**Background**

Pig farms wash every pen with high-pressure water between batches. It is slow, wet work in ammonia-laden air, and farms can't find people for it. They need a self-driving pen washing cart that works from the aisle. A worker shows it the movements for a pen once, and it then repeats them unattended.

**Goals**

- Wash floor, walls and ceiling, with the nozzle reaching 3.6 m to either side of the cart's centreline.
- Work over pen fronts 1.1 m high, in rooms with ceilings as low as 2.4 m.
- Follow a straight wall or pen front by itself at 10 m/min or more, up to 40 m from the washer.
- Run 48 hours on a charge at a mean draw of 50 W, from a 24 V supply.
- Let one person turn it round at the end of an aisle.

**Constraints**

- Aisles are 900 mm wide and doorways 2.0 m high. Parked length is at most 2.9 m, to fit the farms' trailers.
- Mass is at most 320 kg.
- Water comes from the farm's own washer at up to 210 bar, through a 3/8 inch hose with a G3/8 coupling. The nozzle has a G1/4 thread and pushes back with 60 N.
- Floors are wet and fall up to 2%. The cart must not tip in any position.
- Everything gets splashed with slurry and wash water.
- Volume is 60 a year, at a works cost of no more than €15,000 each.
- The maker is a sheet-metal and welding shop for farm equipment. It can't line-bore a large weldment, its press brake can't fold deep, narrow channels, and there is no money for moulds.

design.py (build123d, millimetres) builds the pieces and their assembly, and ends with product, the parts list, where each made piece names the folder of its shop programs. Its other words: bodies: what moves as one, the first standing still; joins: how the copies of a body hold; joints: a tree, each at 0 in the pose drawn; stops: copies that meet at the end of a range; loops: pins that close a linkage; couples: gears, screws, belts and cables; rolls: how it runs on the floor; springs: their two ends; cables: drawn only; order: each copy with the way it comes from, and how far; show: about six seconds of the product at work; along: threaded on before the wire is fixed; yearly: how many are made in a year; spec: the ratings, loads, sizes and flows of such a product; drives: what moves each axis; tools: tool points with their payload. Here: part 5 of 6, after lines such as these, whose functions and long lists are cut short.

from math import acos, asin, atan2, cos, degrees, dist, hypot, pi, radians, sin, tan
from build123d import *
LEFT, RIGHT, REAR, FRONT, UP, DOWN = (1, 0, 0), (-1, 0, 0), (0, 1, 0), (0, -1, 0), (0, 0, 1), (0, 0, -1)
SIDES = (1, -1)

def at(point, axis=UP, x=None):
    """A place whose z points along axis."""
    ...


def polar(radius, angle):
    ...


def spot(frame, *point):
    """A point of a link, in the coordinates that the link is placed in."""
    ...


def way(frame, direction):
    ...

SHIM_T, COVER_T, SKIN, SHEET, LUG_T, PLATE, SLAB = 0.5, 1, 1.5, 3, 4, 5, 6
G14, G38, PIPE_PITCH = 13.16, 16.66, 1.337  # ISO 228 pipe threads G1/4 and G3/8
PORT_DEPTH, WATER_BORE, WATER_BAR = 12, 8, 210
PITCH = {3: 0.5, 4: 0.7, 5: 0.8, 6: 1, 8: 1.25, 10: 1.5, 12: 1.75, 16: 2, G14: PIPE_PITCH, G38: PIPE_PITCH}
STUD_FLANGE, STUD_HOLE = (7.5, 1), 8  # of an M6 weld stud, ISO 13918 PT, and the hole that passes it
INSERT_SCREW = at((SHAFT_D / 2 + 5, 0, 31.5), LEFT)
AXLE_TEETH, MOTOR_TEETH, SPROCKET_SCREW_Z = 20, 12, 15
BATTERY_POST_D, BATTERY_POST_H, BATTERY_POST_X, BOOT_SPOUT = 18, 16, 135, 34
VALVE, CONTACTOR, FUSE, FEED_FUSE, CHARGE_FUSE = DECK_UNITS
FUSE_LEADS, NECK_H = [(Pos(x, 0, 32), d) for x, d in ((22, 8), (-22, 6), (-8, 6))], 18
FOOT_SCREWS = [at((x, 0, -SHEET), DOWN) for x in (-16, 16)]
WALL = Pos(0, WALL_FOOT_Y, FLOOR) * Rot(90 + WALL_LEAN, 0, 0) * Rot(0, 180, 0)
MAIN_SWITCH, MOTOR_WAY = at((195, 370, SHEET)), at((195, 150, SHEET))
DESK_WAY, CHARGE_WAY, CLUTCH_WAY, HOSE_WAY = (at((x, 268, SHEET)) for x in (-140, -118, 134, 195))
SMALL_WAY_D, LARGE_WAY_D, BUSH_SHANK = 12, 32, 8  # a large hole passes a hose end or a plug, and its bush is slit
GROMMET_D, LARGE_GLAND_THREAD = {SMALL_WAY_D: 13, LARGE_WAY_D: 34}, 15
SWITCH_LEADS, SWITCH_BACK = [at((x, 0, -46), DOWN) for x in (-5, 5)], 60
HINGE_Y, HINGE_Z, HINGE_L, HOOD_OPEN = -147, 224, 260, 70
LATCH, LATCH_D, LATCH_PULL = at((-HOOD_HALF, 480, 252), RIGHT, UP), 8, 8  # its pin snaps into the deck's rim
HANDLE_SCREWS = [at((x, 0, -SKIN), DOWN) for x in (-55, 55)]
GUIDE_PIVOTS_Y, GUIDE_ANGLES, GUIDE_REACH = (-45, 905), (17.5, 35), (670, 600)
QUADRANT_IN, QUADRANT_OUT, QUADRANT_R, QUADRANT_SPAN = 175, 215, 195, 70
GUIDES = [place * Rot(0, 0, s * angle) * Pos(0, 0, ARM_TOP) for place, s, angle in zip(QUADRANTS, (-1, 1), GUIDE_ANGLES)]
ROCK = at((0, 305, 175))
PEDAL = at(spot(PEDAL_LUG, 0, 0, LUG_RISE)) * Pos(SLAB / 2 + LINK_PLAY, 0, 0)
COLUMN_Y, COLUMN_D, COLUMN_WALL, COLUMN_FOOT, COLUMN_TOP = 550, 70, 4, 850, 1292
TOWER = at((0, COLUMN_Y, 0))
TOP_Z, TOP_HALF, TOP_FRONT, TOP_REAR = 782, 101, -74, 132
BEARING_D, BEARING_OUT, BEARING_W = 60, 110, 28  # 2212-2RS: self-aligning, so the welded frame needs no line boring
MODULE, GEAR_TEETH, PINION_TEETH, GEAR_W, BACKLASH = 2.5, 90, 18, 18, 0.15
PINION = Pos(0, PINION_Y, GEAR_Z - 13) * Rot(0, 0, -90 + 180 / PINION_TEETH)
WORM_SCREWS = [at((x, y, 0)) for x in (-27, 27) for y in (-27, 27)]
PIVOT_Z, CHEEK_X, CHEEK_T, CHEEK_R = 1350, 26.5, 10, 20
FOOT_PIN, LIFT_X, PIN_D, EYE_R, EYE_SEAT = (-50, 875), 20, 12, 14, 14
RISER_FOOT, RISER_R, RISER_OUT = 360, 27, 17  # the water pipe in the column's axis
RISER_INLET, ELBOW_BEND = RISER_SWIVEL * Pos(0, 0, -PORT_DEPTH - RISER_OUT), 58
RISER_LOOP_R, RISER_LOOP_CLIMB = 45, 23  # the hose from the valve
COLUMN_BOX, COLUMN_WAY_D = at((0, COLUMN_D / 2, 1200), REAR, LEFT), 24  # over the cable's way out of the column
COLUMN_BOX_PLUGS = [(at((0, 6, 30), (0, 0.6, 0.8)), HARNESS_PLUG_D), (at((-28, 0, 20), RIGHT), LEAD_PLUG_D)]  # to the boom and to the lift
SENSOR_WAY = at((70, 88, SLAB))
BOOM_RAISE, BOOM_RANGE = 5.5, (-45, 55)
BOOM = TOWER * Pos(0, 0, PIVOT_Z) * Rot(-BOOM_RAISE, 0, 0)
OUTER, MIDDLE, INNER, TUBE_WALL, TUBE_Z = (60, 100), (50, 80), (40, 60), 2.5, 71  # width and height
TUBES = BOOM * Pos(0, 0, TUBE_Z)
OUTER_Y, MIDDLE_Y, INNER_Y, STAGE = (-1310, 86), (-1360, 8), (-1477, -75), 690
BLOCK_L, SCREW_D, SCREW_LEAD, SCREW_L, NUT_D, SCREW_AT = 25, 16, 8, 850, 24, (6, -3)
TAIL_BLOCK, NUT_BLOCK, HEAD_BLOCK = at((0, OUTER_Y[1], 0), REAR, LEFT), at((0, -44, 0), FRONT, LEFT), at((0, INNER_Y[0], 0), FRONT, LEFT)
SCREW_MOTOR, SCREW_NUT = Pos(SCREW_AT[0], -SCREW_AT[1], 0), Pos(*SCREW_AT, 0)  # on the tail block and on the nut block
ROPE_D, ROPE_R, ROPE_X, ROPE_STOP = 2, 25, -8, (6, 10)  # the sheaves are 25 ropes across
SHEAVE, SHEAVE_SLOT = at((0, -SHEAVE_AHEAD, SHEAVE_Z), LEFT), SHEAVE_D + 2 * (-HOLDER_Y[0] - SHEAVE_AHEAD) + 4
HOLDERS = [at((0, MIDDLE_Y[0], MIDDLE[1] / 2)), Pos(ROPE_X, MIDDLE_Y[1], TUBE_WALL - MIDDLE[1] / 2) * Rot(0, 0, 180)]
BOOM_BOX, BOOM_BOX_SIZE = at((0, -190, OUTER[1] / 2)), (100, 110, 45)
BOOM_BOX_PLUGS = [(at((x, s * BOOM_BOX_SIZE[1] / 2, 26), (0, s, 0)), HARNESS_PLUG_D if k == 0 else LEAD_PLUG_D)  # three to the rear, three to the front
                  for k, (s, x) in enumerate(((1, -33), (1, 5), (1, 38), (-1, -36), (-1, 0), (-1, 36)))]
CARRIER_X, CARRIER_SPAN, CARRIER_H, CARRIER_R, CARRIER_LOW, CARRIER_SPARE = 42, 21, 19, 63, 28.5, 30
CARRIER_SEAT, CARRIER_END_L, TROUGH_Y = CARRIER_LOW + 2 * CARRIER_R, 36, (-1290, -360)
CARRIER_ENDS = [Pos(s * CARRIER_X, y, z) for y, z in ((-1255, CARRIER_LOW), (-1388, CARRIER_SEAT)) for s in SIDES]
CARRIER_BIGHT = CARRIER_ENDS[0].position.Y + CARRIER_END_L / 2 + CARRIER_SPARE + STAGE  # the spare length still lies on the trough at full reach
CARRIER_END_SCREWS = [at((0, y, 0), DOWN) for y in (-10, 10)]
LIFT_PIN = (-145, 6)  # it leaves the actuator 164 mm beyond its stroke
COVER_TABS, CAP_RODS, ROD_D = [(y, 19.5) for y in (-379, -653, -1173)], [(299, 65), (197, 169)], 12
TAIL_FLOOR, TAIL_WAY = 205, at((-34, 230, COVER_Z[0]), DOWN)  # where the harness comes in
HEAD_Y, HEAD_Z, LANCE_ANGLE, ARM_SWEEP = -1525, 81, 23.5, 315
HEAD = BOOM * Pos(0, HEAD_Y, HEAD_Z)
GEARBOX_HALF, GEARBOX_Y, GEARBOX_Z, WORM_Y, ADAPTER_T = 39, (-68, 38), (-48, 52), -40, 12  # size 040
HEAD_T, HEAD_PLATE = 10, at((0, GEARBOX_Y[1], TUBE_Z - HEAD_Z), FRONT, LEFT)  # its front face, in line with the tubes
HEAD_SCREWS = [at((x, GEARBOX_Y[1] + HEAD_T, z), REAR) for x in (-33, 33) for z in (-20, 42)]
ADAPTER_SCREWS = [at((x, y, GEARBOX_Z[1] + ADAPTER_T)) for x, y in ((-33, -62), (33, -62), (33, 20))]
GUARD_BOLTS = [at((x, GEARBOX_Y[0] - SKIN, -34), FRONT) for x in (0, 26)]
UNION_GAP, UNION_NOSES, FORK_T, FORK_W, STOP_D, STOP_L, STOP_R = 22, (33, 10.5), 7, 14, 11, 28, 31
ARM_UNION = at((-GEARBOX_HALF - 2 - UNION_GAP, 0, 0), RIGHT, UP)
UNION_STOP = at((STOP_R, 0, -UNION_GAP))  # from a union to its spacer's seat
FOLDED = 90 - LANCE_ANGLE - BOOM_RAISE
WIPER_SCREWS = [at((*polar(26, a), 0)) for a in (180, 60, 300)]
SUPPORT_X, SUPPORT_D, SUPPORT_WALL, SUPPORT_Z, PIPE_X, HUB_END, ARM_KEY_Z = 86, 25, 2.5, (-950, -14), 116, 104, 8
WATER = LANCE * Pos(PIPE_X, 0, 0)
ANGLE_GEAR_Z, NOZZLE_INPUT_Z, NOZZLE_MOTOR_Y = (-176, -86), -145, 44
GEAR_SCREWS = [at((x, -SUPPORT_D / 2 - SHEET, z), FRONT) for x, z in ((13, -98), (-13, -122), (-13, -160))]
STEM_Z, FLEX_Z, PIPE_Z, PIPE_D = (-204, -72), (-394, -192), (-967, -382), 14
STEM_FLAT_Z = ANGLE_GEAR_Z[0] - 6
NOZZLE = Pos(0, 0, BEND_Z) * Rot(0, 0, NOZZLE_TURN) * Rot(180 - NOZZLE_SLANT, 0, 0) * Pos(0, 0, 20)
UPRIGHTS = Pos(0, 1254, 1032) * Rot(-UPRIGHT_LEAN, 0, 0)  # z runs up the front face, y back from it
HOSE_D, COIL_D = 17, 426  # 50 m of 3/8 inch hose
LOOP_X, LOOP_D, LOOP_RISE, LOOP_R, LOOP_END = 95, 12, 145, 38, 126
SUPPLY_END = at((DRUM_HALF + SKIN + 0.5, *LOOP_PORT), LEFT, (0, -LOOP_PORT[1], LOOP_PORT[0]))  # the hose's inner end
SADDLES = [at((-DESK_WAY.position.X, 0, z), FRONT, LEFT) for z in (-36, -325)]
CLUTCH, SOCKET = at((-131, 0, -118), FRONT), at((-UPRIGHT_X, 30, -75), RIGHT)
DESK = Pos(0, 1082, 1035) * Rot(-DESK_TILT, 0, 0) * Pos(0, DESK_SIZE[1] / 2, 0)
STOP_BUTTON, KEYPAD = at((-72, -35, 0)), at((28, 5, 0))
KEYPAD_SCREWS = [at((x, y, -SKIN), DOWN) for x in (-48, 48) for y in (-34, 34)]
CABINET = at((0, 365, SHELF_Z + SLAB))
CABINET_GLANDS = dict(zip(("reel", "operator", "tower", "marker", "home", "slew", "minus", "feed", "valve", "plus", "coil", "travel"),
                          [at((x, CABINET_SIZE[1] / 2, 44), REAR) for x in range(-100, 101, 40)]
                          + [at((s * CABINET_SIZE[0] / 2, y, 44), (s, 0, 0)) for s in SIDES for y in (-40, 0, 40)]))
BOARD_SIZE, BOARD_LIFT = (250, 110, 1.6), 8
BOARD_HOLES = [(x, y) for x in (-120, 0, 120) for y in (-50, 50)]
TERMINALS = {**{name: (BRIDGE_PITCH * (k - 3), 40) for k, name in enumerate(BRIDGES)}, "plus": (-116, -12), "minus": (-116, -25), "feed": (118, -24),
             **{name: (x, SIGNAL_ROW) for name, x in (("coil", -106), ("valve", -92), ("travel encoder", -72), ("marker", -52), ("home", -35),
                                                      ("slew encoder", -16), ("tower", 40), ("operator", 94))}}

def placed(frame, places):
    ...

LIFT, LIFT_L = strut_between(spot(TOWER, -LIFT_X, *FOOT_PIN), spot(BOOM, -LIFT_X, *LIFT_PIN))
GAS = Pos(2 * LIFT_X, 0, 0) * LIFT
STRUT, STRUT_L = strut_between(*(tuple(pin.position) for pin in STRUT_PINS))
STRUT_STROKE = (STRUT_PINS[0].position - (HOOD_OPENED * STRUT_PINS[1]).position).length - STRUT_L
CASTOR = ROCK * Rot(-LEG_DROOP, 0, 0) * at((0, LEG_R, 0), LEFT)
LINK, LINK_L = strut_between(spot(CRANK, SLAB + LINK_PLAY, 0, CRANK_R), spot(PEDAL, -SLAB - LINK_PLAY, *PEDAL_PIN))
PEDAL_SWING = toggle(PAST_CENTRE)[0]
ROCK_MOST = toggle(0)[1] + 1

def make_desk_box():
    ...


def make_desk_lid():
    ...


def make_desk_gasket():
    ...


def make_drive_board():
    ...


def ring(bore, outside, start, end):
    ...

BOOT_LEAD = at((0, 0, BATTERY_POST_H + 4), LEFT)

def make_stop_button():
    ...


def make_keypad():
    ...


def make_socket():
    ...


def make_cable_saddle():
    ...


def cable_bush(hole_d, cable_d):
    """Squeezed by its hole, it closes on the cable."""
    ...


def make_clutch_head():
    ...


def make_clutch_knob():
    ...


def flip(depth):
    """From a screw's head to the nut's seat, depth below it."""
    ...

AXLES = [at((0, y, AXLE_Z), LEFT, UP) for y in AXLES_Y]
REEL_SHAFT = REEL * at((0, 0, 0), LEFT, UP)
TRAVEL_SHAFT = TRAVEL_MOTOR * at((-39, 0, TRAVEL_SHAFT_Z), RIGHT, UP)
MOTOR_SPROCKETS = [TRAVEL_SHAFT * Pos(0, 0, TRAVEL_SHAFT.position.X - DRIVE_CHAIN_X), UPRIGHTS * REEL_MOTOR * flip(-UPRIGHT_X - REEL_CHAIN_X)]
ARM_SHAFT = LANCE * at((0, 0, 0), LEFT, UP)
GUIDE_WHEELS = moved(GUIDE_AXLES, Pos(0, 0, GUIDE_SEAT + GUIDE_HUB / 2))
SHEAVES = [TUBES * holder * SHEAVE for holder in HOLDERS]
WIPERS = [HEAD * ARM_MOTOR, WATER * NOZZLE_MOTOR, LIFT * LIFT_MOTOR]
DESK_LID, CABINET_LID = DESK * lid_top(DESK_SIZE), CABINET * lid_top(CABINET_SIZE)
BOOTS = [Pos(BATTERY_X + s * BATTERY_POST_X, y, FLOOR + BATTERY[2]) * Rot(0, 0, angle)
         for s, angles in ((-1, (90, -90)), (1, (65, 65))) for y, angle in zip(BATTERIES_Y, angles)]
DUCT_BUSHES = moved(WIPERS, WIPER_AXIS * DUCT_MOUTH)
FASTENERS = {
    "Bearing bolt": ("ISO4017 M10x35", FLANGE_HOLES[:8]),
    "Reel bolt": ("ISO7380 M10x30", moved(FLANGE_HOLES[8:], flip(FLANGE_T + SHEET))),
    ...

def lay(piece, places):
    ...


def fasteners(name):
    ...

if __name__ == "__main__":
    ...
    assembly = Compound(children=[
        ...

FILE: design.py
        CABINET * Pos(0, 0, BOARD_LIFT) * make_drive_board(),  # Drive board-1
        DESK * make_desk_box(),  # Desk box-1
        DESK_LID * make_desk_lid(),  # Desk lid-1
        DESK_LID * flip(SKIN) * make_desk_gasket(),  # Desk gasket-1
        DESK_LID * KEYPAD * make_keypad(),  # Keypad-1
        DESK_LID * STOP_BUTTON * make_stop_button(),  # Stop button-1
        *lay(ring(22, 29, 0, 7), [DESK_LID * STOP_BUTTON * flip(SKIN), WALL * MAIN_SWITCH * flip(SHEET)]),  # Button nut
        UPRIGHTS * SOCKET * make_socket(),  # Joystick socket-1
        UPRIGHTS * CLUTCH * make_clutch_head(),  # Clutch head-1
        UPRIGHTS * CLUTCH * make_clutch_knob(),  # Clutch knob-1
        *lay(make_cable_saddle(), placed(UPRIGHTS, SADDLES)),  # Cable saddle
        *lay(cable_bush(SMALL_WAY_D, 5), [WALL * CLUTCH_WAY, TOWER * Pos(0, 0, TOP_Z) * SENSOR_WAY, WALL * CHARGE_WAY]),  # Small bush
        *lay(cable_bush(SMALL_WAY_D, 7), [*DUCT_BUSHES, WALL * MOTOR_WAY]),  # Lead bush
        WALL * DESK_WAY * cable_bush(SMALL_WAY_D, 8),  # Desk bush-1
        WALL * HOSE_WAY * cable_bush(LARGE_WAY_D, 14),  # Large bush-1
        BOOM * TAIL_WAY * cable_bush(LARGE_WAY_D, 12),  # Harness bush-1
        # Fasteners
        *fasteners("Bearing bolt"),  # Bearing bolt
        *fasteners("Reel bolt"),  # Reel bolt
        *fasteners("Bearing nut"),  # Bearing nut
        *fasteners("Insert screw"),  # Insert screw
        *fasteners("Ring pin"),  # Ring pin
        *fasteners("Wheel stud"),  # Wheel stud
        *fasteners("Wheel nut"),  # Wheel nut
        *fasteners("Hub screw"),  # Hub screw
        *fasteners("Travel bolt"),  # Travel bolt
        *fasteners("Travel nut"),  # Travel nut
        *fasteners("Belly stud"),  # Belly stud
        *fasteners("Belly nut"),  # Belly nut
        *fasteners("Strip screw"),  # Strip screw
        *fasteners("Foot screw"),  # Foot screw
        *fasteners("Strap stud"),  # Strap stud
        *fasteners("Stud washer"),  # Stud washer
        *fasteners("Strap nut"),  # Strap nut
        *fasteners("Latch nut"),  # Latch nut
        *fasteners("Pivot washer"),  # Pivot washer
        *fasteners("Guide bolt"),  # Guide bolt
        *fasteners("Strut bolt"),  # Strut bolt
        *fasteners("Pedal bolt"),  # Pedal bolt
        *fasteners("Castor bolt"),  # Castor bolt
        *fasteners("Pivot nut"),  # Pivot nut
        *fasteners("Clamp nut"),  # Clamp nut
        *fasteners("End washer"),  # End washer
        *fasteners("Rock bolt"),  # Rock bolt
        *fasteners("Handle screw"),  # Handle screw
        *fasteners("Marker screw"),  # Marker screw
        *fasteners("Marker nut"),  # Marker nut
        *fasteners("Housing screw"),  # Housing screw
        *fasteners("Slew motor screw"),  # Slew motor screw
        *fasteners("Reel motor screw"),  # Reel motor screw
        *fasteners("Plug box screw"),  # Plug box screw
        *fasteners("Collar screw"),  # Collar screw
        *fasteners("Plate screw"),  # Plate screw
        *fasteners("Pin washer"),  # Pin washer
        *fasteners("Pin nut"),  # Pin nut
        *fasteners("Boss screw"),  # Boss screw
        *fasteners("Column box screw"),  # Column box screw
        *fasteners("Boom box screw"),  # Boom box screw
        *fasteners("Pin clip"),  # Pin clip
        *fasteners("Stop nut"),  # Stop nut
        *fasteners("Stop screw"),  # Stop screw
        *fasteners("Catch screw"),  # Catch screw
        *fasteners("Pad screw"),  # Pad screw
        *fasteners("Tail pad screw"),  # Tail pad screw
        *fasteners("Rope plate screw"),  # Rope plate screw
        *fasteners("Rest screw"),  # Rest screw
        *fasteners("Carrier guide screw"),  # Carrier guide screw
        *fasteners("Carrier end screw"),  # Carrier end screw
        *fasteners("Cover nut"),  # Cover nut
        *fasteners("Block screw"),  # Block screw
        *fasteners("Tail motor screw"),  # Tail motor screw
        *fasteners("Nut screw"),  # Nut screw
        *fasteners("Holder screw"),  # Holder screw
        *fasteners("Sheave pin"),  # Sheave pin
        *fasteners("Cover screw"),  # Cover screw
        *fasteners("Rope nut"),  # Rope nut
        *fasteners("Spigot screw"),  # Spigot screw
        *fasteners("Carrier screw"),  # Carrier screw
        *fasteners("Head screw"),  # Head screw
        *fasteners("Adapter screw"),  # Adapter screw
        *fasteners("Guard bolt"),  # Guard bolt
        *fasteners("Wiper screw"),  # Wiper screw
        *fasteners("Reel union screw"),  # Reel union screw
        *fasteners("Arm union screw"),  # Arm union screw
        *fasteners("Clip screw"),  # Clip screw
        *fasteners("Clip nut"),  # Clip nut
        *fasteners("Flag screw"),  # Flag screw
        *fasteners("Gear bolt"),  # Gear bolt
        *fasteners("Spindle screw"),  # Spindle screw
        *fasteners("Tip bolt"),  # Tip bolt
        *fasteners("Tip nut"),  # Tip nut
        *fasteners("Chain guard screw"),  # Chain guard screw
        *fasteners("Chain guard nut"),  # Chain guard nut
        *fasteners("Switch nut"),  # Switch nut
        *fasteners("Saddle screw"),  # Saddle screw
        *fasteners("Clutch nut"),  # Clutch nut
        *fasteners("Box screw"),  # Box screw
        *fasteners("Desk nut"),  # Desk nut
        *fasteners("Lid screw"),  # Lid screw
        *fasteners("Keypad screw"),  # Keypad screw
        *fasteners("Gland"),  # Gland
        *fasteners("Gland nut"),  # Gland nut
        *fasteners("Large gland nut"),  # Large gland nut
        *fasteners("Board screw"),  # Board screw
    ])


# ================================================================ pieces
STAINLESS, ALUMINIUM, GEAR_STEEL = "stainless steel 304", "aluminium 6061-T6", "steel C45"
ACETAL, PETG, EPDM, FOAM = "acetal (POM)", "PETG", "rubber EPDM", "foam"
BRIGHT, ZINC, BLACK, BLACK_PAINT, RUBBER, BLUE = "stainless steel", "zinc steel", "black plastic", "black paint", "black rubber", "#1546b0 rubber"
AMBER, GREEN, SILVER, WHITE = "#c2a35c plastic", "#97a382 plastic", "#b9bdc6 paint", "white paint"


def made(material, finish, *names):
    return {name: {"folder": name.lower().replace(" ", "_"), "material": material, "finish": finish} for name in names}


def bought(what, material, finish, grams, threads=()):
    return {"bought": what, "material": material, "finish": finish, "grams": grams, "threads": list(threads)}


def female(places, d, depth, start=0, pitch=None):
    """Threads down the -z of each place."""
    return [{"male": False, "d": d, "pitch": pitch or PITCH[d], "from": spot(place, 0, 0, -start), "to": spot(place, 0, 0, -start - depth)}
            for place in (places if isinstance(places, list) else [places])]


def male(*sizes, **more):
    return [{**thread, "male": True} for thread in female(*sizes, **more)]


HERE = Location()
WHEEL, GUIDE_WHEEL = "wheel 3.50-6 with studded tyre and keyed 25 mm hub", "wheel 3.00-4 with 20 mm plain bearing"
FLANGE_UNIT, TOWER_UNIT = "stainless two-bolt flange bearing, bore 25, M10 bolts 99 apart", "self-aligning ball bearing 2212-2RS"
TRAVEL_UNIT = "worm gear motor 24 V 150 W 150:1, IP65, with freewheel lever and encoder"
SLEW_UNIT = "worm gear motor 24 V 100 W 240:1, IP65, with 19 mm shaft, slip clutch set to 64 N m, and encoder on its output"
REEL_UNIT = "worm gear motor 24 V 75 W 100:1, IP65, with slip clutch"
SMALL_MOTOR = "worm gear motor 24 V 80 W 80:1 with encoder and an index switch on its output"
LIFT_UNIT = "linear actuator 24 V 150 W 7 kN, side motor, built to 381 closed and 217 mm stroke, self-locking, with encoder and end switches"
SCREW_UNIT = "lead screw gear motor 24 V 80 W with encoder and wrap-spring brake, screw Tr16x8 and flange nut"
GEARBOX_UNIT = "worm gearbox, 40 mm centres, 10:1, with 24 mm hollow output and slip clutch set to 110 N m"
ANGLE_UNIT = "bevel gearbox 1:1 with hollow output"
GAS_UNIT, STRUT_UNIT = "gas spring 1200 N with shroud", "gas strut 350 N"
UNION_UNIT, ARM_UNION_UNIT = (f"stainless rotary union {thread}, 275 bar, with torque fork" for thread in ("G3/8", "G1/4"))
SWIVEL_UNIT = "stainless swivel G1/4, 275 bar"
HINGE_UNIT, CLUTCH_UNIT = "stainless piano hinge 260 mm", "push-pull cable head with twist-lock knob"
LATCH_UNIT = "stainless spring latch M16x1.5 with bevelled 8 mm pin"
HOSE_UNIT = "high-pressure hose DN8 275 bar with swaged G1/4 ends"
CHAIN = "roller chain ISO 08B-1"

PIECES = {
    **made(STAINLESS, BRIGHT, "Deck", "Axle carrier", "Rear wall", "Gusset", "Tower post", "Post foot", "Shelf", "Top plate", "Left upright",
           "Right upright", "Union pad", "Chain guard", "Cross panel", "Desk bracket", "Handlebar", "Hood rest", "Pivot lug", "Pedal lug",
           "Hose holder", "Hose guide", "Battery rail", "Battery strap", "Axle", "Belly guard", "Swivel fork"),
    **made(STAINLESS, BRIGHT, "Shoulder lap", "Front lap", "Harness bracket", "Motor shim", "Pad shim", "Carrier lug"),
    **made(STAINLESS, BRIGHT, "Hood front", "Left hood side", "Right hood side", "Marker plate", "Marker spacer", "Marker tube"),
    **made(STAINLESS, BRIGHT, "Quadrant", "Quadrant spacer", "Pivot boss", "Guide sleeve", "Guide socket",
           "Front guide bar", "Rear guide bar", "Guide axle", "Guide spacer"),
    **made(STAINLESS, BRIGHT, "Rock bracket", "Rock shaft", "Wheel leg", "Crank", "Pedal", "Tread plate", "Pedal link", "Link pin",
           "Long sleeve", "Short sleeve"),
    **made(STAINLESS, BRIGHT, "Spindle", "Column", "Riser", "Column cap", "Fork cheek", "Foot lug", "Column plate", "Pivot pin", "Clevis pin",
           "Seal plate"),
    **made(STAINLESS, BRIGHT, "Outer tube", "Boom lug", "Boom boss", "Cover rod", "Boom cover", "Boom cover side", "Tail cap"),
    **made(STAINLESS, BRIGHT, "Rope lug", "Rope anchor", "Rope plate", "Nut plate", "Carrier bracket", "Left trough", "Right trough"),
    **made(STAINLESS, BRIGHT, "Guard", "Arm shaft", "Home flag", "Union spacer", "Lance tube", "Gear plate", "Nozzle spindle", "Lance pipe"),
    **made(STAINLESS, BRIGHT, "Reel shaft", "Reel drum", "Reel flange", "Reel hub", "Reel pipe"),
    **made(STAINLESS, BRIGHT, "Desk box", "Desk lid", "Control box", "Control lid"),
    **made(ALUMINIUM, "aluminium", "Bearing housing", "Middle tube", "Inner tube", "Head plate", "Head block", "Tail block", "Nut block",
           "Rope block", "Sheave holder", "Motor adapter"),
    **made(ACETAL, BLACK, "Collar", "Pivot bush", "Slide pad", "Tail pad", "Carrier rest", "Sheave", "Tip block"),
    **made(ACETAL, BLACK, "Carrier guide", "Spindle bush", "Wear strip", "Chain slipper"),
    **made(GEAR_STEEL, ZINC, "Slew gear", "Slew pinion"),
    **made(PETG, AMBER, "Gear cover", "Motor cap"),
    **made(FOAM, RUBBER, "Desk gasket", "Control gasket", "Battery pad", "Shoulder seal", "Front seal"),
    **made("FR4", "green plastic", "Drive board"),
    **made(STAINLESS, BRIGHT, "Return spring"),
    "Head gear cover": {"folder": "gear_cover", "material": PETG, "finish": GREEN},
    "Head motor cap": {"folder": "motor_cap", "material": PETG, "finish": GREEN},
    # Running gear
    "Tyre": bought(WHEEL, "rubber", RUBBER, 1500),
    "Rim": bought(WHEEL, "steel", SILVER, 1300),
    "Guide tyre": bought(GUIDE_WHEEL, "rubber", RUBBER, 750),
    "Guide hub": bought(GUIDE_WHEEL, "PP", BLACK, 250),
    "Transport wheel": bought("polyamide wheel 125 x 36 with 16 mm plain bore", "PA6", "white plastic", 280),
    "Bearing flange": bought(FLANGE_UNIT, STAINLESS, BRIGHT, 450),
    "Bearing insert": bought(FLANGE_UNIT, STAINLESS, BRIGHT, 190, female(INSERT_SCREW, 6, 4.5, 0.5)),
    "Key": bought("parallel key DIN 6885 A 8x7x32", STAINLESS, BRIGHT, 13),
    "Hub key": bought("parallel key DIN 6885 A 8x7x50", STAINLESS, BRIGHT, 21),
    "Gear key": bought("parallel key DIN 6885-3 A 18x7x50", STAINLESS, BRIGHT, 46),
    "Axle ring": bought("adjusting ring DIN 705 B 25, for a 6 mm cross pin", STAINLESS, BRIGHT, 93),
    "Wheel washer": bought("large washer ISO 7093 M12", STAINLESS, BRIGHT, 22),
    "Axle sprocket": bought("sprocket 08B-1, 20 teeth, keyed bore 25", "steel", ZINC, 450, female(at((22.5, 0, SPROCKET_SCREW_Z), LEFT), 6, 6.7)),
    "Motor sprocket": bought("sprocket 08B-1, 12 teeth, keyed bore 16", "steel", ZINC, 200, female(at((17, 0, SPROCKET_SCREW_Z), LEFT), 6, 6.7)),
    "Link chain": bought(CHAIN + ", 139 links, one of them cranked", "steel", "blackened steel", 1240),
    "Drive chain": bought(CHAIN + ", 36 links", "steel", "blackened steel", 320),
    "Reel chain": bought(CHAIN + ", 44 links", "steel", "blackened steel", 390),
    "Travel motor": bought(TRAVEL_UNIT, "aluminium", BLACK_PAINT, 5000),
    "Travel shaft": bought(TRAVEL_UNIT, "steel", "steel", 130),
    "Toggle screw": bought("toggle screw M8x34", STAINLESS, BRIGHT, 35, male(HERE, 8, 34)),
    "Lock pin": bought("locking pin 6.3 x 42 with handle", STAINLESS, BRIGHT, 22),
    "Pedal rubber": bought("pedal rubber 58 x 62", EPDM, RUBBER, 35),
    "Grip": bought("handlebar grip 22 x 116", "rubber", RUBBER, 45),
    "Clutch head": bought(CLUTCH_UNIT, STAINLESS, BRIGHT, 30, male(HERE, 12, 14)),
    "Clutch knob": bought(CLUTCH_UNIT, "PA6", BLACK, 20),
    # Hood
    "Fixed leaf": bought(HINGE_UNIT, STAINLESS, BRIGHT, 170),
    "Hood leaf": bought(HINGE_UNIT, STAINLESS, BRIGHT, 110),
    "Handle": bought("bridge handle, 110 mm between M6 inserts", "PA6-GF30", BLACK, 75, female(HANDLE_SCREWS, 6, 12, SKIN)),
    "Strut tube": bought(STRUT_UNIT, "steel", BLACK_PAINT, 230),
    "Strut rod": bought(STRUT_UNIT, "steel", "chrome", 130),
    "Latch body": bought(LATCH_UNIT, STAINLESS, BRIGHT, 50, male(Pos(0, 0, 8), 16, 8 + SKIN, pitch=1.5)),
    "Latch pin": bought(LATCH_UNIT, STAINLESS, BLACK, 30),

    "Hood switch": bought("inductive switch M12x1, 4 mm on all metals, two-wire, 24 V 0.5 A, IP68", "brass", "nickel", 25,
                          male(Pos(0, 0, 40 - SHEET), 12, 40, pitch=1)),
    "Marker wand": bought("magnetic switch wand 8 x 320, 24 V", STAINLESS, BRIGHT, 70),
    "Star knob": bought("star knob M5x20", "PA6", BLACK, 15, male(HERE, 5, 20)),
    "Plug box": bought("sensor plug box IP67", "PA6", "#1546b0 plastic", 50),
    # Tower
    "Tower bearing": bought(TOWER_UNIT, "bearing steel 100Cr6", "steel", 600),
    "Tower race": bought(TOWER_UNIT, "bearing steel 100Cr6", "steel", 450),
    "Shaft nut": bought("shaft nut KMK 12 with locking insert, M60x2", "steel", ZINC, 200, female(HERE, BEARING_D, 13, pitch=2)),
    "Cheek bush": bought("flanged bush, PTFE-lined bronze, 20 x 23 x 11.5", "bronze", "bronze", 13),
    "Eye bush": bought("bush, PTFE-lined bronze, 12 x 14 x 6", "bronze", "bronze", 2),
    "Column box": bought("junction box IP67 with sealed pipe saddle, an M23 and an M12 keyed socket and their plugs", "PA6", "grey plastic", 190),
    "Seal ring": bought("V-ring seal VA-70", "rubber NBR", RUBBER, 12),
    "Slew motor": bought(SLEW_UNIT, "aluminium", BLACK_PAINT, 2500, female(WORM_SCREWS, 6, 13)),
    "Slew shaft": bought(SLEW_UNIT, "steel", "steel", 180),
    "Home switch": bought("inductive switch M12x1, 4 mm on all metals, 24 V PNP", "brass", "nickel", 25, male(Pos(0, 0, 38), 12, 40, pitch=1)),
    "Actuator tube": bought(LIFT_UNIT, "steel", BLACK_PAINT, 1500),
    "Actuator motor": bought(LIFT_UNIT, "steel", "#d8d2b4 paint", 1300),
    "Actuator rod": bought(LIFT_UNIT, "steel", WHITE, 900),
    "Gas spring tube": bought(GAS_UNIT, "steel", BLACK_PAINT, 480),
    "Gas spring rod": bought(GAS_UNIT, "steel", BLACK_PAINT, 420),
    # Boom, head and lance
    "Screw motor": bought(SCREW_UNIT, "steel", BLACK_PAINT, 1200),
    "Lead screw": bought(SCREW_UNIT, STAINLESS, BRIGHT, 1050),
    "Screw nut": bought(SCREW_UNIT, "bronze", "bronze", 110),
    "Rope stud": bought("swaged stud terminal M5 for 2 mm wire rope", STAINLESS, BRIGHT, 9, male(Pos(0, 0, 22), 5, 46)),
    "Rope stop": bought("swaged stop 6 x 10 on 2 mm wire rope 7x19", STAINLESS, BRIGHT, 2),
    "Carrier end": bought(f"end link of an energy chain {CARRIER_SPAN} x {CARRIER_H}, bend radius {CARRIER_R}", STAINLESS, BRIGHT, 30,
                          female(CARRIER_END_SCREWS, 3, 4)),
    "Boom box": bought("junction box IP67 with an M23 and five M12 keyed sockets and their plugs", "PA6", "grey plastic", 380),
    "Gearbox": bought(GEARBOX_UNIT, "aluminium", WHITE, 1250, female(HEAD_SCREWS, 6, 12, HEAD_T) + female(ADAPTER_SCREWS, 5, 10, ADAPTER_T)
                      + female(GUARD_BOLTS, 6, 12, SKIN) + female(ARM_UNION * UNION_STOP, 6, 13)),
    "Gearbox worm": bought(GEARBOX_UNIT, "steel", "steel", 200),
    "Gearbox wheel": bought(GEARBOX_UNIT, "steel", "steel", 600),
    "Arm motor": bought(SMALL_MOTOR, "steel", "#b5aa7c paint", 1200, female(WIPER_SCREWS, 6, 13)),
    "Arm motor shaft": bought(SMALL_MOTOR, "steel", "steel", 45),
    "Nozzle motor": bought(SMALL_MOTOR, "steel", "#b5aa7c paint", 1200, female(WIPER_SCREWS, 6, 13)),
    "Nozzle motor shaft": bought(SMALL_MOTOR, "steel", "steel", 45),
    "Angle gear": bought(ANGLE_UNIT, "aluminium", "aluminium", 290, female(GEAR_SCREWS, 5, 14, SHEET)),
    "Angle gear input": bought(ANGLE_UNIT, "steel", "steel", 45),
    "Angle gear output": bought(ANGLE_UNIT, STAINLESS, BRIGHT, 110, female(at((12, 0, STEM_FLAT_Z), LEFT), 5, 5)),
    # Water
    "Supply hose": {**bought("high-pressure hose 3/8 inch 275 bar, 50 m", "rubber NBR", BLUE, 14000), "tube": HOSE_D, "flexible": True},
    "Hose coupling": bought("stainless hose coupling G3/8, 250 bar", STAINLESS, BRIGHT, 130, male(HERE, G38, 10)),
    "Supply end": bought("stainless swaged hose end, 90 degrees, with G3/8 swivel nipple, 250 bar", STAINLESS, BRIGHT, 120,
                         male(Pos(0, 0, PORT_DEPTH), G38, PORT_DEPTH)),
    "Hose clip": bought("stainless hose clip 22 mm with angled foot for M6", STAINLESS, BRIGHT, 18),
    "Reel elbow": bought("stainless compression elbow, 12 mm tube to G3/8, 250 bar", STAINLESS, BRIGHT, 110,
                         female(at((SUPPLY_END.position.X - LOOP_X, 0, 0), RIGHT), G38, PORT_DEPTH)),
    "Shaft plug": bought("stainless socket plug G3/8, 250 bar", STAINLESS, BRIGHT, 15, male(HERE, G38, 10)),
    "Reel motor": bought(REEL_UNIT, "aluminium", BLACK_PAINT, 2300, female(WORM_SCREWS, 6, 13)),
    "Reel motor shaft": bought(REEL_UNIT, "steel", "steel", 130),
    "Union body": bought(UNION_UNIT, STAINLESS, BRIGHT, 420),
    "Union stem": bought(UNION_UNIT, STAINLESS, BRIGHT, 170, male(HERE, G38, PORT_DEPTH, UNION_NOSES[0])),
    "Arm union body": bought(ARM_UNION_UNIT, STAINLESS, BRIGHT, 420),
    "Arm union stem": bought(ARM_UNION_UNIT, STAINLESS, BRIGHT, 90, male(HERE, G14, PORT_DEPTH, UNION_NOSES[1])),
    "Valve": bought("solenoid valve G3/8, 250 bar, normally closed, 24 V 15 W", "brass", "brass", 1100,
                    female([at((0, s * 30, 28), (0, s, 0)) for s in SIDES], G38, PORT_DEPTH) + female(FOOT_SCREWS, 5, 10, SHEET)),
    "Strainer": bought("in-line strainer G3/8, 250 bar", STAINLESS, BRIGHT, 220, male(HERE, G38, PORT_DEPTH)),
    "Column elbow": bought("stainless swept hose elbow G1/4, 250 bar", STAINLESS, BRIGHT, 130, female(Pos(0, 0, RISER_OUT), G14, PORT_DEPTH)),
    "Pivot elbow": bought("stainless hose elbow with M8 stud, 250 bar", STAINLESS, BRIGHT, 160, male(HERE, 8, 8)),
    "Lance elbow": bought("stainless street elbow G1/4, 250 bar", STAINLESS, BRIGHT, 80,
                          male(at((0, 0, 0), LEFT), G14, PORT_DEPTH, PIPE_X - HUB_END) + female(at((0, 0, -24), DOWN), G14, PORT_DEPTH)),
    "Swivel body": bought(SWIVEL_UNIT, STAINLESS, BRIGHT, 110, male(HERE, G14, PORT_DEPTH, 12)),
    "Swivel stem": bought(SWIVEL_UNIT, STAINLESS, BRIGHT, 50, female(at((0, 0, -85), DOWN), G14, 85 + STEM_Z[1])),
    "Hose end": bought(HOSE_UNIT, STAINLESS, BRIGHT, 60, female(HERE, G14, PORT_DEPTH)),
    "Coupling hose": bought(HOSE_UNIT, "rubber NBR", BLUE, 45),
    "Nozzle bend": bought("brass lance bend G1/4, 25 degrees, 250 bar", "brass", "brass", 80,
                          female(Pos(0, 0, PIPE_Z[0] + PORT_DEPTH), G14, PORT_DEPTH) + male(NOZZLE, G14, PORT_DEPTH, -PORT_DEPTH)),
    "Nozzle": bought("rotary jet nozzle size 055, G1/4, 250 bar", "PA6", BLACK, 260, female(Rot(180, 0, 0), G14, PORT_DEPTH)),
    # Supply and controls
    "Battery": bought("AGM lead-acid battery 12 V 120 Ah", "PP", "dark grey plastic", 36000),
    "Post boot": bought("insulating boot for a battery terminal", EPDM, RUBBER, 14),
    "Contactor": bought("sealed contactor 24 V 60 A, IP67, with terminal cover", "PA6", BLACK, 350, female(FOOT_SCREWS, 5, 10, SHEET)),
    "Main fuse": bought("sealed fuse holder IP67 with lid and 30 A strip fuse", "PA6", BLACK, 90, female(FOOT_SCREWS, 5, 10, SHEET)),
    "Feed fuse": bought("sealed fuse holder IP67 with lid and 7.5 A blade fuse", "PA6", BLACK, 80, female(FOOT_SCREWS, 5, 10, SHEET)),
    "Charge fuse": bought("sealed fuse holder IP67 with lid and 5 A blade fuse", "PA6", BLACK, 80, female(FOOT_SCREWS, 5, 10, SHEET)),
    "Large gland": bought("cable gland M20x1.5 for 10 to 14 mm, IP68", "PA6", "grey plastic", 14, male(HERE, 20, LARGE_GLAND_THREAD, pitch=1.5)),
    "Main switch": bought("battery isolator switch 22 mm, 24 V 100 A, IP67 at front and rear", "PA6", "#c0281e plastic", 110, male(HERE, 22, 14, pitch=1.5)),
    "Lid nut": bought("closed rivet nut M4 with thin head and seal", STAINLESS, BRIGHT, 2, female(Pos(0, 0, 0.5), 4, 9)),
    "Standoff": bought(f"blind self-clinching standoff M3x{BOARD_LIFT}, hardened for stainless sheet", STAINLESS, BRIGHT, 0.6, female(Pos(0, 0, BOARD_LIFT), 3, 6)),
    "Sealing washer": bought("bonded sealing washer M5", STAINLESS, BRIGHT, 0.4),
    "Keypad": bought("controller with keypad and display, 24 V 3 W, IP65", "PC", "dark grey plastic", 250, female(KEYPAD_SCREWS, 4, 5.5, SKIN)),
    "Stop button": bought("emergency stop switch 22 mm, 24 V 6 A, IP65", "PA6", "#c0281e plastic", 50, male(HERE, 22, 14, pitch=1.5)),
    "Button nut": bought("ring nut M22x1.5", "PA6", BLACK, 4, female(Pos(0, 0, 7), 22, 7, pitch=1.5)),
    "Joystick socket": bought("panel socket IP67 with shrouded contacts, for joystick and charger, 24 V 5 A", "PA6", BLACK, 25, male(HERE, 16, 14, pitch=1.5)),
    **{name: bought(f"sealing grommet for a {SMALL_WAY_D} mm hole and a {d} mm cable", EPDM, RUBBER, 1)
       for name, d in (("Small bush", 5), ("Lead bush", 7), ("Desk bush", 8))},
    **{name: bought(f"slit sealing grommet for a {LARGE_WAY_D} mm hole and a {d} mm cable or hose", EPDM, RUBBER, 8)
       for name, d in (("Large bush", 14), ("Harness bush", 12))},
    "Cable saddle": bought("cable saddle 8 mm with M5 insert", "PA6", BLACK, 5, female(HERE, 5, 6, SHEET)),
    **{name: {"bought": kind, "finish": BRIGHT} for name, (kind, places) in FASTENERS.items()},
    **{name: bought("self-clinching nut M5, hardened for stainless sheet", STAINLESS, BRIGHT, 0.7, female(Pos(0, 0, 2), 5, 2.9))
       for name, (kind, places) in FASTENERS.items() if kind == "CLINCH M5"},
    **{name: bought(f"weld stud ISO 13918 PT M6x{length}, A2", STAINLESS, BRIGHT, grams, male(Pos(0, 0, length), 6, length - STUD_FLANGE[1]))
       for name, length, grams in (("Belly stud", 12, 2.5), ("Strap stud", 16, 3.2))},
}
PIECES["Gland"]["finish"] = "grey plastic"


# ================================================================ links
def one(*names):
    return [f"{name}-1" for name in names]


def some(name, *numbers):
    return [f"{name}-{number}" for number in numbers]


def span(name, first, last):
    return some(name, *range(first, last + 1))


def every(*names):
    return [copy for name in names for copy in span(name, 1, len(FASTENERS[name][1]))]


def each(names, *numbers):
    return [copy for name in names for copy in some(name, *numbers)]


WHEEL_PARTS = ("Bearing insert", "Insert screw", "Axle ring", "Ring pin", "Rim", "Tyre", "Wheel washer", "Wheel stud", "Wheel nut")
GUIDE_PARTS = ("Guide socket", "Toggle screw", "Clamp nut", "Guide axle", "Guide spacer", "End washer")
CLEVIS_PARTS = ("Clevis pin", "Pin clip")
ENDS = ((1, "front"), (2, "rear"))

BODIES = {
    "chassis": ["Deck-1"],
    "front axle": ["Axle-1", "Key-1", *span("Key", 5, 6), *each(WHEEL_PARTS, 1, 2), "Axle sprocket-1", "Hub screw-1"],
    "rear axle": ["Axle-2", *span("Key", 2, 3), *span("Key", 7, 8), *each(WHEEL_PARTS, 3, 4), *each(("Axle sprocket", "Hub screw"), 2, 3)],
    "travel shaft": ["Travel shaft-1", "Motor sprocket-1", "Hub screw-5"],
    "reel": [*one("Reel shaft", "Reel drum", "Reel pipe", "Reel elbow", "Shaft plug", "Supply hose", "Supply end", "Union stem"),
             *one("Hose clip", "Clip screw", "Clip nut"),
             *each(("Reel flange", "Reel hub"), 1, 2), *each(("Bearing insert", "Insert screw"), 5, 6), "Key-4", "Axle sprocket-4", "Hub screw-4"],
    "reel motor shaft": ["Reel motor shaft-1", "Motor sprocket-2", "Hub screw-6"],
    **{f"{end} guide": [*each(GUIDE_PARTS, n), f"{end.title()} guide bar-1", f"Wheel nut-{n + 4}"] for n, end in ENDS},
    **{f"{end} guide wheel": each(("Guide hub", "Guide tyre"), n) for n, end in ENDS},
    **{f"{end} lock pin": some("Lock pin", n) for n, end in ENDS},
    "transport lever": [*one("Rock shaft", "Crank", "Castor bolt", "Chain slipper"), *each(("Wheel leg", "Rock bolt"), 1, 2), *span("Long sleeve", 3, 4),
                        *span("End washer", 3, 4), "Pivot nut-4"],
    "transport wheel": ["Transport wheel-1"],
    "pedal": one("Pedal", "Tread plate", "Pedal rubber"),
    "pedal link": ["Pedal link-1", *span("Link pin", 1, 2), *span("Pin clip", 5, 6)],
    "clutch knob": ["Clutch knob-1"],
    "hood": [*one("Hood front", "Left hood side", "Right hood side", "Hood leaf", "Handle", "Marker plate", "Marker tube", "Marker wand", "Star knob"),
             *span("Marker spacer", 1, 2), *every("Handle screw", "Marker screw", "Marker nut", "Latch nut"), "Latch body-1",
             *each(("Pivot lug", "Strut bolt", "Pivot nut", "Long sleeve", "Pivot washer"), 2)],
    "hood latch": ["Latch pin-1"],
    "strut tube": ["Strut tube-1"],
    "strut rod": ["Strut rod-1"],
    "tower": [*one("Spindle", "Gear key", "Slew gear", "Shaft nut", "Seal ring", "Collar", "Column", "Column cap", "Column plate", "Column box",
                   "Column elbow", "Riser", "Collar screw", "Spindle bush"), "Swivel stem-2",
              *each(("Tower race", "Fork cheek", "Foot lug", "Cheek bush", "Eye bush", "Plate screw", "Column box screw"), 1, 2)],
    "slew pinion": ["Slew shaft-1", "Slew pinion-1", "Hub screw-7"],
    "actuator tube": ["Actuator tube-1", "Actuator motor-1", "Gear cover-2", "Motor cap-2", "Lead bush-3", *each(CLEVIS_PARTS, 1)],
    "actuator rod": ["Actuator rod-1", *each(CLEVIS_PARTS, 2)],
    "gas spring tube": ["Gas spring tube-1", *each(CLEVIS_PARTS, 3)],
    "gas spring rod": ["Gas spring rod-1", *each(CLEVIS_PARTS, 4)],
    "boom": [*one("Outer tube", "Boom boss", "Pivot pin", "Pivot elbow", "Left trough", "Right trough", "Boom cover", "Boom cover side", "Tail cap",
                  "Tail block", "Screw motor", "Rope lug", "Rope stud", "Rope anchor", "Boom box", "Carrier lug", "Carrier guide", "Harness bush"),
             "Home switch-2", "Switch nut-2", "Rope stop-3",
             *each(("Boom lug", "Cover rod", "Carrier end"), 1, 2), *span("Eye bush", 3, 4),
             *every("Pin washer", "Pin nut", "Boss screw", "Cover screw", "Cover nut", "Tail motor screw", "Stop nut", "Stop screw",
                    "Rope nut", "Boom box screw", "Carrier guide screw"),
             *each(("Block screw", "Slide pad", "Pad shim", "Pad screw", "Carrier end screw"), 1, 2, 3, 4)],
    "lead screw": ["Lead screw-1"],
    "middle stage": [*one("Middle tube", "Nut block", "Screw nut", "Carrier rest"), *each(("Sheave holder", "Nut plate"), 1, 2),
                     *each(("Slide pad", "Pad screw"), 5, 6, 7, 8), *each(("Tail pad", "Tail pad screw"), 1, 2, 3, 4), *span("Pad shim", 5, 12),
                     *every("Nut screw", "Holder screw", "Sheave pin", "Rest screw", "Catch screw")],
    **{f"{end} sheave": some("Sheave", n) for n, end in ENDS},
    "inner stage": [*one("Inner tube", "Head plate", "Gearbox", "Motor adapter", "Guard", "Arm motor", "Head gear cover", "Head motor cap"),
                    "Arm union body-1", "Union spacer-2", "Home switch-3", "Switch nut-3", "Lead bush-1", *span("Pad shim", 13, 16),
                    *one("Head block", "Carrier bracket", "Rope block", "Rope plate"), *span("Rope stop", 1, 2), *span("Carrier end", 3, 4),
                    *each(("Tail pad", "Tail pad screw", "Block screw", "Carrier end screw"), 5, 6, 7, 8), *span("Wiper screw", 1, 3),
                    *every("Rope plate screw", "Spigot screw", "Carrier screw", "Head screw", "Adapter screw", "Guard bolt", "Arm union screw")],
    "arm worm": one("Gearbox worm", "Arm motor shaft"),
    "lance": [*one("Arm shaft", "Gearbox wheel", "Lance tube", "Gear plate", "Lance elbow", "Swivel body", "Angle gear", "Nozzle motor",
                   "Gear cover", "Tip block"),
              "Hub key-1", *one("Arm union stem", "Home flag", "Flag screw", "Motor cap"), "Lead bush-2", *span("Wiper screw", 4, 5),
              *every("Gear bolt", "Tip bolt", "Tip nut")],
    "nozzle input": one("Angle gear input", "Nozzle motor shaft"),
    "nozzle": [*one("Nozzle spindle", "Swivel stem", "Angle gear output", "Spindle screw", "Coupling hose", "Lance pipe", "Nozzle bend",
                    "Nozzle"), *span("Hose end", 1, 2)],
}


def joined(how, base, *copies):
    return [[copy, base, how] for copy in copies]


def paired(how, copies, bases):
    return [[copy, base, how] for copy, base in zip(copies, bases)]


JOINS = [
    # The chassis is one weldment
    *joined("weld", "Deck-1", *one("Rear wall", "Fixed leaf", "Swivel fork"),
            *each(("Axle carrier", "Gusset", "Pivot boss", "Rock bracket", "Battery rail"), 1, 2),
            *each(("Post foot", "Hood rest"), 1, 2, 3, 4), *each(("Pivot lug", "Quadrant"), 1, 3)),
    *joined("weld", "Rear wall-1", *one("Top plate", "Left upright", "Right upright", "Hose guide"), *span("Gusset", 1, 2), "Pedal lug-1"),
    *joined("weld", "Rear wall-1", *span("Shoulder lap", 1, 2)),
    *joined("weld", "Top plate-1", "Front lap-1", *span("Shoulder lap", 1, 2)),
    *paired("glue", ["Front seal-1", *span("Shoulder seal", 1, 2)], ["Front lap-1", *span("Shoulder lap", 1, 2)]),
    *paired("weld", span("Tower post", 1, 4), span("Post foot", 1, 4)),
    *joined("weld", "Shelf-1", *span("Tower post", 1, 4)),
    *joined("weld", "Top plate-1", *span("Tower post", 1, 4), "Hose holder-1"),
    *joined("weld", "Cross panel-1", *one("Left upright", "Right upright", "Desk bracket")),
    *joined("weld", "Handlebar-1", *one("Left upright", "Right upright")),
    *(join for n in (1, 2, 3, 4) for join in joined("weld", f"Quadrant-{n}", *span("Quadrant spacer", *((1, 4) if n < 3 else (5, 8))))),
    ["Union pad-1", "Right upright-1", "weld"], ["Small bush-2", "Top plate-1", "press"],
    *joined("press", "Rear wall-1", *some("Small bush", 1, 3), "Lead bush-4", *one("Desk bush", "Large bush")),
    *joined("press", "Chain guard-1", *every("Chain guard nut")),
    *joined("press", "Handlebar-1", *span("Grip", 1, 2)),
    *joined("weld", "Deck-1", *every("Strap stud", "Belly stud")),
    *joined("press", "Desk bracket-1", *every("Desk nut")),
    *paired("press", span("Cheek bush", 1, 2), span("Fork cheek", 1, 2)),
    *paired("press", span("Eye bush", 1, 4), each(("Foot lug", "Boom lug"), 1, 2)),
    *paired("press", span("Tower bearing", 1, 2), span("Bearing housing", 1, 2)),
    *joined("crimp", "Desk box-1", *span("Lid nut", 1, 4)),
    *joined("crimp", "Control box-1", *span("Lid nut", 5, 8)),
    *joined("press", "Control box-1", *span("Standoff", 1, len(BOARD_HOLES))),
    *joined("rests", "Deck-1", *span("Battery", 1, 2)),  # fenced in by rails and straps, and pressed down by the pads
    *paired("press", span("Post boot", 1, 4), some("Battery", 1, 2, 1, 2)),
    *paired("glue", span("Battery pad", 1, 4), some("Battery strap", 1, 1, 2, 2)),
    *paired("glue", one("Desk gasket", "Control gasket"), one("Desk lid", "Control lid")),
    # Running gear and guides
    *paired("press", every("Ring pin"), some("Axle", 1, 1, 2, 2)),
    *paired("weld", span("Clamp nut", 1, 2), span("Guide socket", 1, 2)),
    *paired("weld", span("Guide axle", 1, 2), one("Front guide bar", "Rear guide bar")),
    *joined("weld", "Rock shaft-1", "Crank-1", *span("Wheel leg", 1, 2)),
    ["Chain slipper-1", "Rock shaft-1", "press"], ["Tread plate-1", "Pedal-1", "weld"], ["Pedal rubber-1", "Tread plate-1", "glue"],
    # Hood
    *joined("weld", "Hood front-1", *one("Left hood side", "Right hood side", "Hood leaf"), "Pivot lug-2"),
    *joined("press", "Hood front-1", *every("Marker nut")),
    ["Marker tube-1", "Marker plate-1", "weld"], ["Latch nut-1", "Right hood side-1", "weld"],
    # Reel
    *joined("weld", "Reel shaft-1", "Reel pipe-1", *span("Reel hub", 1, 2)),
    *joined("weld", "Reel drum-1", *span("Reel flange", 1, 2)),
    *paired("weld", span("Reel hub", 1, 2), span("Reel flange", 1, 2)),
    ["Supply end-1", "Supply hose-1", "crimp"],
    ["Reel elbow-1", "Reel pipe-1", "crimp"],  # a cutting ring, drawn tight by its nut
    # Tower
    *joined("weld", "Column-1", "Spindle-1", "Riser-1", "Column cap-1", *span("Foot lug", 1, 2)),
    *joined("weld", "Column cap-1", *span("Fork cheek", 1, 2)),
    *joined("press", "Spindle-1", "Seal ring-1", "Spindle bush-1"),
    # Boom
    *joined("weld", "Outer tube-1", *one("Rope lug", "Rope anchor", "Carrier lug", "Left trough", "Right trough"), *each(("Boom lug", "Stop nut"), 1, 2)),
    *joined("weld", "Boom boss-1", *span("Boom lug", 1, 2)),
    *joined("weld", "Tail cap-1", *span("Cover rod", 1, 2)),
    *paired("press", every("Cover nut"), one("Left trough", "Right trough") * len(COVER_TABS)),
    *paired("press", every("Sheave pin"), span("Sheave holder", 1, 2)),
    ["Boom cover side-1", "Boom cover-1", "weld"], ["Harness bush-1", "Tail cap-1", "press"],
    # Lance; the motors' covers are sealed on with silicone
    *joined("weld", "Lance tube-1", "Arm shaft-1", "Gear plate-1"),
    *joined("crimp", "Coupling hose-1", *span("Hose end", 1, 2)),
    *paired("glue", ["Head gear cover-1", *span("Gear cover", 1, 2)], one("Arm motor", "Nozzle motor", "Actuator motor")),
    *paired("glue", ["Head motor cap-1", *span("Motor cap", 1, 2)], one("Arm motor", "Nozzle motor", "Actuator motor")),
    *paired("press", span("Lead bush", 1, 3), ["Head motor cap-1", *span("Motor cap", 1, 2)]),
    # Thread locker where a joint works on the thread; the other screws and set screws that have no lock nut take it too
    *paired("glue", every("Wheel stud"), some("Axle", 1, 1, 2, 2)),
    *paired("glue", every("Pin nut", "Guide bolt"), ["Pivot pin-1", *span("Pivot boss", 1, 2)]),
    *joined("glue", "Rock shaft-1", *every("Rock bolt")),
    *paired("glue", every("Stop screw", "Catch screw"), [*every("Stop nut"), "Middle tube-1"]),
    # Pipe sealant on every water thread
    *joined("glue", "Reel shaft-1", "Shaft plug-1", "Union stem-1"),
    ["Supply end-1", "Reel elbow-1", "glue"],
    *joined("glue", "Riser-1", "Swivel stem-2", "Column elbow-1"),
    *joined("glue", "Arm shaft-1", "Arm union stem-1", "Lance elbow-1"),
    *joined("glue", "Nozzle spindle-1", "Swivel stem-1", "Hose end-1"),
    *joined("glue", "Lance pipe-1", "Hose end-2", "Nozzle bend-1"),
    *paired("glue", [*span("Swivel body", 1, 2), "Strainer-1", "Nozzle-1"], ["Lance elbow-1", "Column elbow-2", "Valve-1", "Nozzle bend-1"]),
]


# ================================================================ joints and drives
def joint(kind, body, on, place, axis=UP, **more):
    """A joint along the given axis of place, named for the body that it moves."""
    return {"name": body, "type": kind, "on": on, "moves": body, "at": spot(place, 0, 0, 0), "axis": way(place, axis), **more}


def hinge(*where, **more):
    return joint("hinge", *where, **more)


def slide(*where, **more):
    return joint("slide", *where, **more)


def lift_length(raised):
    return dist(FOOT_PIN, spot(Pos(0, 0, PIVOT_Z) * Rot(-raised, 0, 0), 0, *LIFT_PIN)[1:])


GUIDE_SWING = 40.8  # where a guide arm meets a spacer
GUIDE_RANGES = [(-GUIDE_SWING - s * angle, GUIDE_SWING - s * angle) for s, angle in zip((-1, 1), GUIDE_ANGLES)]
LIFT_RANGE = [lift_length(raised) - LIFT_L for raised in BOOM_RANGE]
CLUTCH_PULL = 18

JOINTS = [
    hinge("front axle", "chassis", AXLES[0]),
    hinge("rear axle", "chassis", AXLES[1]),
    hinge("travel shaft", "chassis", TRAVEL_SHAFT, DOWN),
    hinge("tower", "chassis", TOWER * Pos(0, 0, TOP_Z), range=[-200, 200]),
    hinge("slew pinion", "chassis", TOWER * PINION),
    hinge("boom", "tower", BOOM, RIGHT, range=[raised - BOOM_RAISE for raised in BOOM_RANGE]),
    hinge("actuator tube", "tower", LIFT, LEFT, range=[-12, 12]),
    slide("actuator rod", "actuator tube", LIFT, range=LIFT_RANGE),
    hinge("gas spring tube", "tower", GAS, LEFT, range=[-12, 12]),
    slide("gas spring rod", "gas spring tube", GAS, range=LIFT_RANGE),
    slide("middle stage", "boom", TUBES, FRONT, range=[0, STAGE]),
    hinge("lead screw", "boom", TUBES * TAIL_BLOCK * SCREW_MOTOR),
    slide("inner stage", "middle stage", TUBES, FRONT, range=[0, STAGE]),
    *(hinge(f"{end} sheave", "middle stage", SHEAVES[n - 1]) for n, end in ENDS),
    hinge("lance", "inner stage", ARM_SHAFT, range=[FOLDED - ARM_SWEEP, FOLDED]),
    hinge("arm worm", "inner stage", WIPERS[0]),
    hinge("nozzle", "lance", WATER * Pos(0, 0, NOZZLE_INPUT_Z)),
    hinge("nozzle input", "lance", WIPERS[1]),
    hinge("reel", "chassis", REEL_SHAFT),
    hinge("reel motor shaft", "chassis", MOTOR_SPROCKETS[1], DOWN),
    *(slide(f"{end} lock pin", "chassis", GUIDES[n - 1] * Pos(QUADRANT_R, 0, 0), range=[0, 50], comes_out=True) for n, end in ENDS),
    *(hinge(f"{end} guide", "chassis", GUIDES[n - 1], range=GUIDE_RANGES[n - 1], after={f"{end} lock pin": 37.5},
            holds_by=each(("Lock pin", "Guide socket"), n)) for n, end in ENDS),
    *(hinge(f"{end} guide wheel", f"{end} guide", GUIDE_WHEELS[n - 1]) for n, end in ENDS),
    hinge("pedal", "chassis", PEDAL, RIGHT, range=[0, PEDAL_SWING]),
    hinge("pedal link", "pedal", LINK * Pos(0, 0, LINK_L), LEFT, range=[-5, PEDAL_SWING + 10]),
    hinge("transport lever", "chassis", ROCK, RIGHT, range=[0, ROCK_MOST]),
    hinge("transport wheel", "transport lever", CASTOR),
    slide("clutch knob", "chassis", UPRIGHTS * CLUTCH, range=[0, CLUTCH_PULL], holds_by=["Clutch knob-1", "Clutch head-1"]),
    hinge("hood", "chassis", Pos(0, HINGE_Y, HINGE_Z), LEFT, range=[0, HOOD_OPEN], after={"hood latch": LATCH_PULL}),
    slide("hood latch", "hood", LATCH, range=[0, LATCH_PULL], holds_by=["Latch pin-1", "Latch body-1"]),
    hinge("strut tube", "chassis", STRUT, LEFT, range=[-30, 30]),
    slide("strut rod", "strut tube", STRUT, range=[0, STRUT_STROKE]),
]

STOPS = [
    {"joint": "middle stage", "at": 0, "between": ["Tail pad-1", "Stop screw-1"]},
    {"joint": "middle stage", "at": STAGE, "between": ["Tail pad-3", "Stop screw-2"]},
    *({"joint": f"{end} guide", "at": limit, "between": [f"Guide socket-{n}", f"Quadrant spacer-{4 * n - 2 + k}"]}
      for n, end in ENDS for k, limit in enumerate(GUIDE_RANGES[n - 1])),
    {"joint": "transport lever", "at": 0, "between": ["Crank-1", "Deck-1"]},
    {"joint": "pedal", "at": PEDAL_SWING, "between": ["Pedal link-1", "Pedal lug-1"]},
    {"joint": "hood", "at": 0, "between": ["Left hood side-1", "Hood rest-3"]},
    {"joint": "hood", "at": HOOD_OPEN, "between": ["Strut rod-1", "Strut tube-1"]},
]

LOOPS = [
    {"between": ["actuator rod", "boom"], "at": spot(LIFT, 0, 0, LIFT_L), "axis": LEFT},
    {"between": ["gas spring rod", "boom"], "at": spot(GAS, 0, 0, LIFT_L), "axis": LEFT},
    {"between": ["pedal link", "transport lever"], "at": spot(LINK, 0, 0, 0), "axis": LEFT},
    {"between": ["strut rod", "hood"], "at": spot(STRUT, 0, 0, STRUT_L), "axis": LEFT},
]

COUPLES = [
    {"follows": "front axle", "drive": "rear axle", "between": span("Axle sprocket", 1, 2), "belt": "Link chain-1"},
    {"follows": "travel shaft", "drive": "rear axle", "between": ["Motor sprocket-1", "Axle sprocket-3"], "belt": "Drive chain-1"},
    {"follows": "reel motor shaft", "drive": "reel", "between": ["Motor sprocket-2", "Axle sprocket-4"], "belt": "Reel chain-1"},
    {"follows": "slew pinion", "drive": "tower", "ratio": -GEAR_TEETH / PINION_TEETH, "between": ["Slew pinion-1", "Slew gear-1"]},
    {"follows": "lead screw", "drive": "middle stage", "ratio": 360 / SCREW_LEAD, "between": ["Lead screw-1", "Screw nut-1"], "unit": True},
    {"follows": "inner stage", "drive": "middle stage", "ratio": 1, "cable": True},
    {"follows": "arm worm", "drive": "lance", "ratio": 10, "between": ["Gearbox worm-1", "Gearbox wheel-1"], "unit": True},
    {"follows": "nozzle input", "drive": "nozzle", "ratio": 1, "between": ["Angle gear input-1", "Angle gear output-1"], "unit": True},
]

# Tower and lance give way at their peaks: a slip clutch in each gearbox yields to a shove or a rail, and the lance is then zeroed anew.
# Each drive holds its load by a self-locking worm or screw; the telescope's steep screw is held by its motor's wrap-spring brake
DRIVES = [
    {"joint": "rear axle", "by": one("Travel motor", "Travel shaft"), "rated": 60, "peak": 120, "speed": 70},
    {"joint": "tower", "by": one("Slew motor", "Slew shaft"), "rated": 110, "peak": 300, "speed": 15},
    {"joint": "boom", "by": one("Actuator tube", "Actuator rod"), "rated": 700, "peak": 950, "speed": 2.5},
    {"joint": "middle stage", "by": one("Screw motor", "Lead screw"), "rated": 650, "peak": 1000, "speed": 60},
    {"joint": "lance", "by": one("Arm motor", "Arm motor shaft"), "rated": 60, "peak": 110, "speed": 22},
    {"joint": "nozzle", "by": one("Nozzle motor", "Nozzle motor shaft"), "rated": 8, "peak": 25, "speed": 90},
    {"joint": "reel", "by": one("Reel motor", "Reel motor shaft"), "rated": 20, "peak": 40, "speed": 100},
]

# ================================================================ hoses, ropes and wiring
def run(body, frame, *points, axis=None):
    return [(body, Vector(spot(frame, *point)), axis and Vector(way(frame, axis))) for point in points]


def bore(body, frame, *heights):
    """Straight through a gland, a bush or a plug."""
    return run(body, frame, *((0, 0, z) for z in heights), axis=UP)


def fixed(*points):
    return run("chassis", HERE, *points)


def cable(d, finish, *runs):
    """Where it is free, the cable heads mostly along the longer of its two stretches."""
    stations = [station for stretch in runs for station in stretch]
    steps = [b[1] - a[1] for a, b in zip(stations, stations[1:])]
    through = []
    for (body, point, axis), a, b in zip(stations, steps[:1] + steps, steps + steps[-1:]):
        heading = a * a.length + b * b.length if axis is None else axis * axis.dot(a.normalized() + b.normalized())
        through.append([body, tuple(point), tuple(heading.normalized())])
    return {"d": d, "finish": finish, "through": through}


def from_board(name):
    """From a terminal block on the board out through the cable's gland."""
    place = TERMINALS[name]
    return (run("chassis", CABINET, (*place, BOARD_LIFT + 12), (*place, BOARD_LIFT + 24))
            + bore("chassis", CABINET * CABINET_GLANDS[name], -12, 29))


def from_plug(body, place):
    return bore(body, place, 32, 42)


def from_stud(unit, lead):
    return bore("chassis", unit * lead[0], 0, NECK_H + 2)


def from_post(n):
    return bore("chassis", BOOTS[n] * BOOT_LEAD, 0, BOOT_SPOUT + 2)


def into_motor(body, n):
    """Through the bush and down the duct of a small motor's boot."""
    return bore(body, DUCT_BUSHES[n], 6, -78)


def through_wall(place):
    return bore("chassis", WALL * place, -14, 6)


def round_sheave(n, side):
    arc = [polar(ROPE_R, 45 * k) for k in range(5)]
    return run("middle stage", TUBES * HOLDERS[n] * Pos(SHEAVE.position), *((0, -y, side * z) for z, y in arc))

def energy_chain(side, across=0, up=0):
    """Back along its trough, through a bight that travels with the middle stage, and forward to the carrier bracket."""
    x, (low, high) = side * CARRIER_X + across, (z + CARRIER_H / 2 + up for z in (CARRIER_LOW, CARRIER_SEAT))
    start, end = (link.position.Y + CARRIER_END_L / 2 for link in CARRIER_ENDS[::2])
    bight = [(x, CARRIER_BIGHT + y, (low + high) / 2 - z) for z, y in (polar(CARRIER_R, 45 * k) for k in range(5))]
    return run("boom", BOOM, (x, start, low), axis=REAR) + run("middle stage", BOOM, *bight) + run("inner stage", BOOM, (x, end, high), axis=REAR)


def through_chain(side, lane, across, up):
    """Forward along a lane on the outer tube's top, round and down into the fixed end link, and out of the moving one."""
    chain, top = energy_chain(side, across, up), TUBE_Z + OUTER[1] / 2 + 6
    x, (start, end) = side * CARRIER_X + across, (link.position.Y - CARRIER_END_L / 2 for link in CARRIER_ENDS[::2])
    low, high = (z + CARRIER_H / 2 + up for z in (CARRIER_LOW, CARRIER_SEAT))
    return (run("boom", BOOM, (side * lane, -480, top), (side * lane, -1150, top), (x, start, top), axis=REAR)
            + run("boom", BOOM, (x, start - (top - low) / 2, (top + low) / 2), axis=UP) + run("boom", BOOM, (x, start, low), axis=REAR)
            + chain + run("inner stage", BOOM, (x, end, high), axis=REAR))


def round_to_riser():
    """Three quarters of a turn beside the column, climbing so that the hose passes over its own run from the valve."""
    x, y, z = VALVE.position.X + RISER_LOOP_R, COLUMN_Y - RISER_LOOP_R, spot(RISER_INLET, 0, 0, ELBOW_BEND)[2]
    return run("chassis", Pos(x, y, z), *((*polar(RISER_LOOP_R, 180 + 45 * k), RISER_LOOP_CLIMB * (k / 6 - 1)) for k in range(7)))


def round_hub():
    """A loose spiral of a turn and three quarters round the lance's hub: over the lance's sweep it closes to R30 and opens to R58."""
    turns = [(53 + 2 * k, *polar(31 + k, 90 + 90 * k)) for k in range(8)]
    return run("inner stage", HEAD, *turns[:4]) + run("lance", HEAD, *turns[4:])


GREY, ROPE, RED = "light grey rubber", "stainless steel", "red rubber"
SWITCH_STUDS = [bore("chassis", WALL * MAIN_SWITCH * stud, 0, 20) for stud in SWITCH_LEADS]
COLUMN_PLUGS = [from_plug("tower", TOWER * COLUMN_BOX * place) for place, _ in COLUMN_BOX_PLUGS]
BOOM_PLUGS = [from_plug("boom", TUBES * BOOM_BOX * place) for place, _ in BOOM_BOX_PLUGS]
ARM_PLUG = BOOM * at((-66, -1426, 132), (-1, 0.35, 0.15))
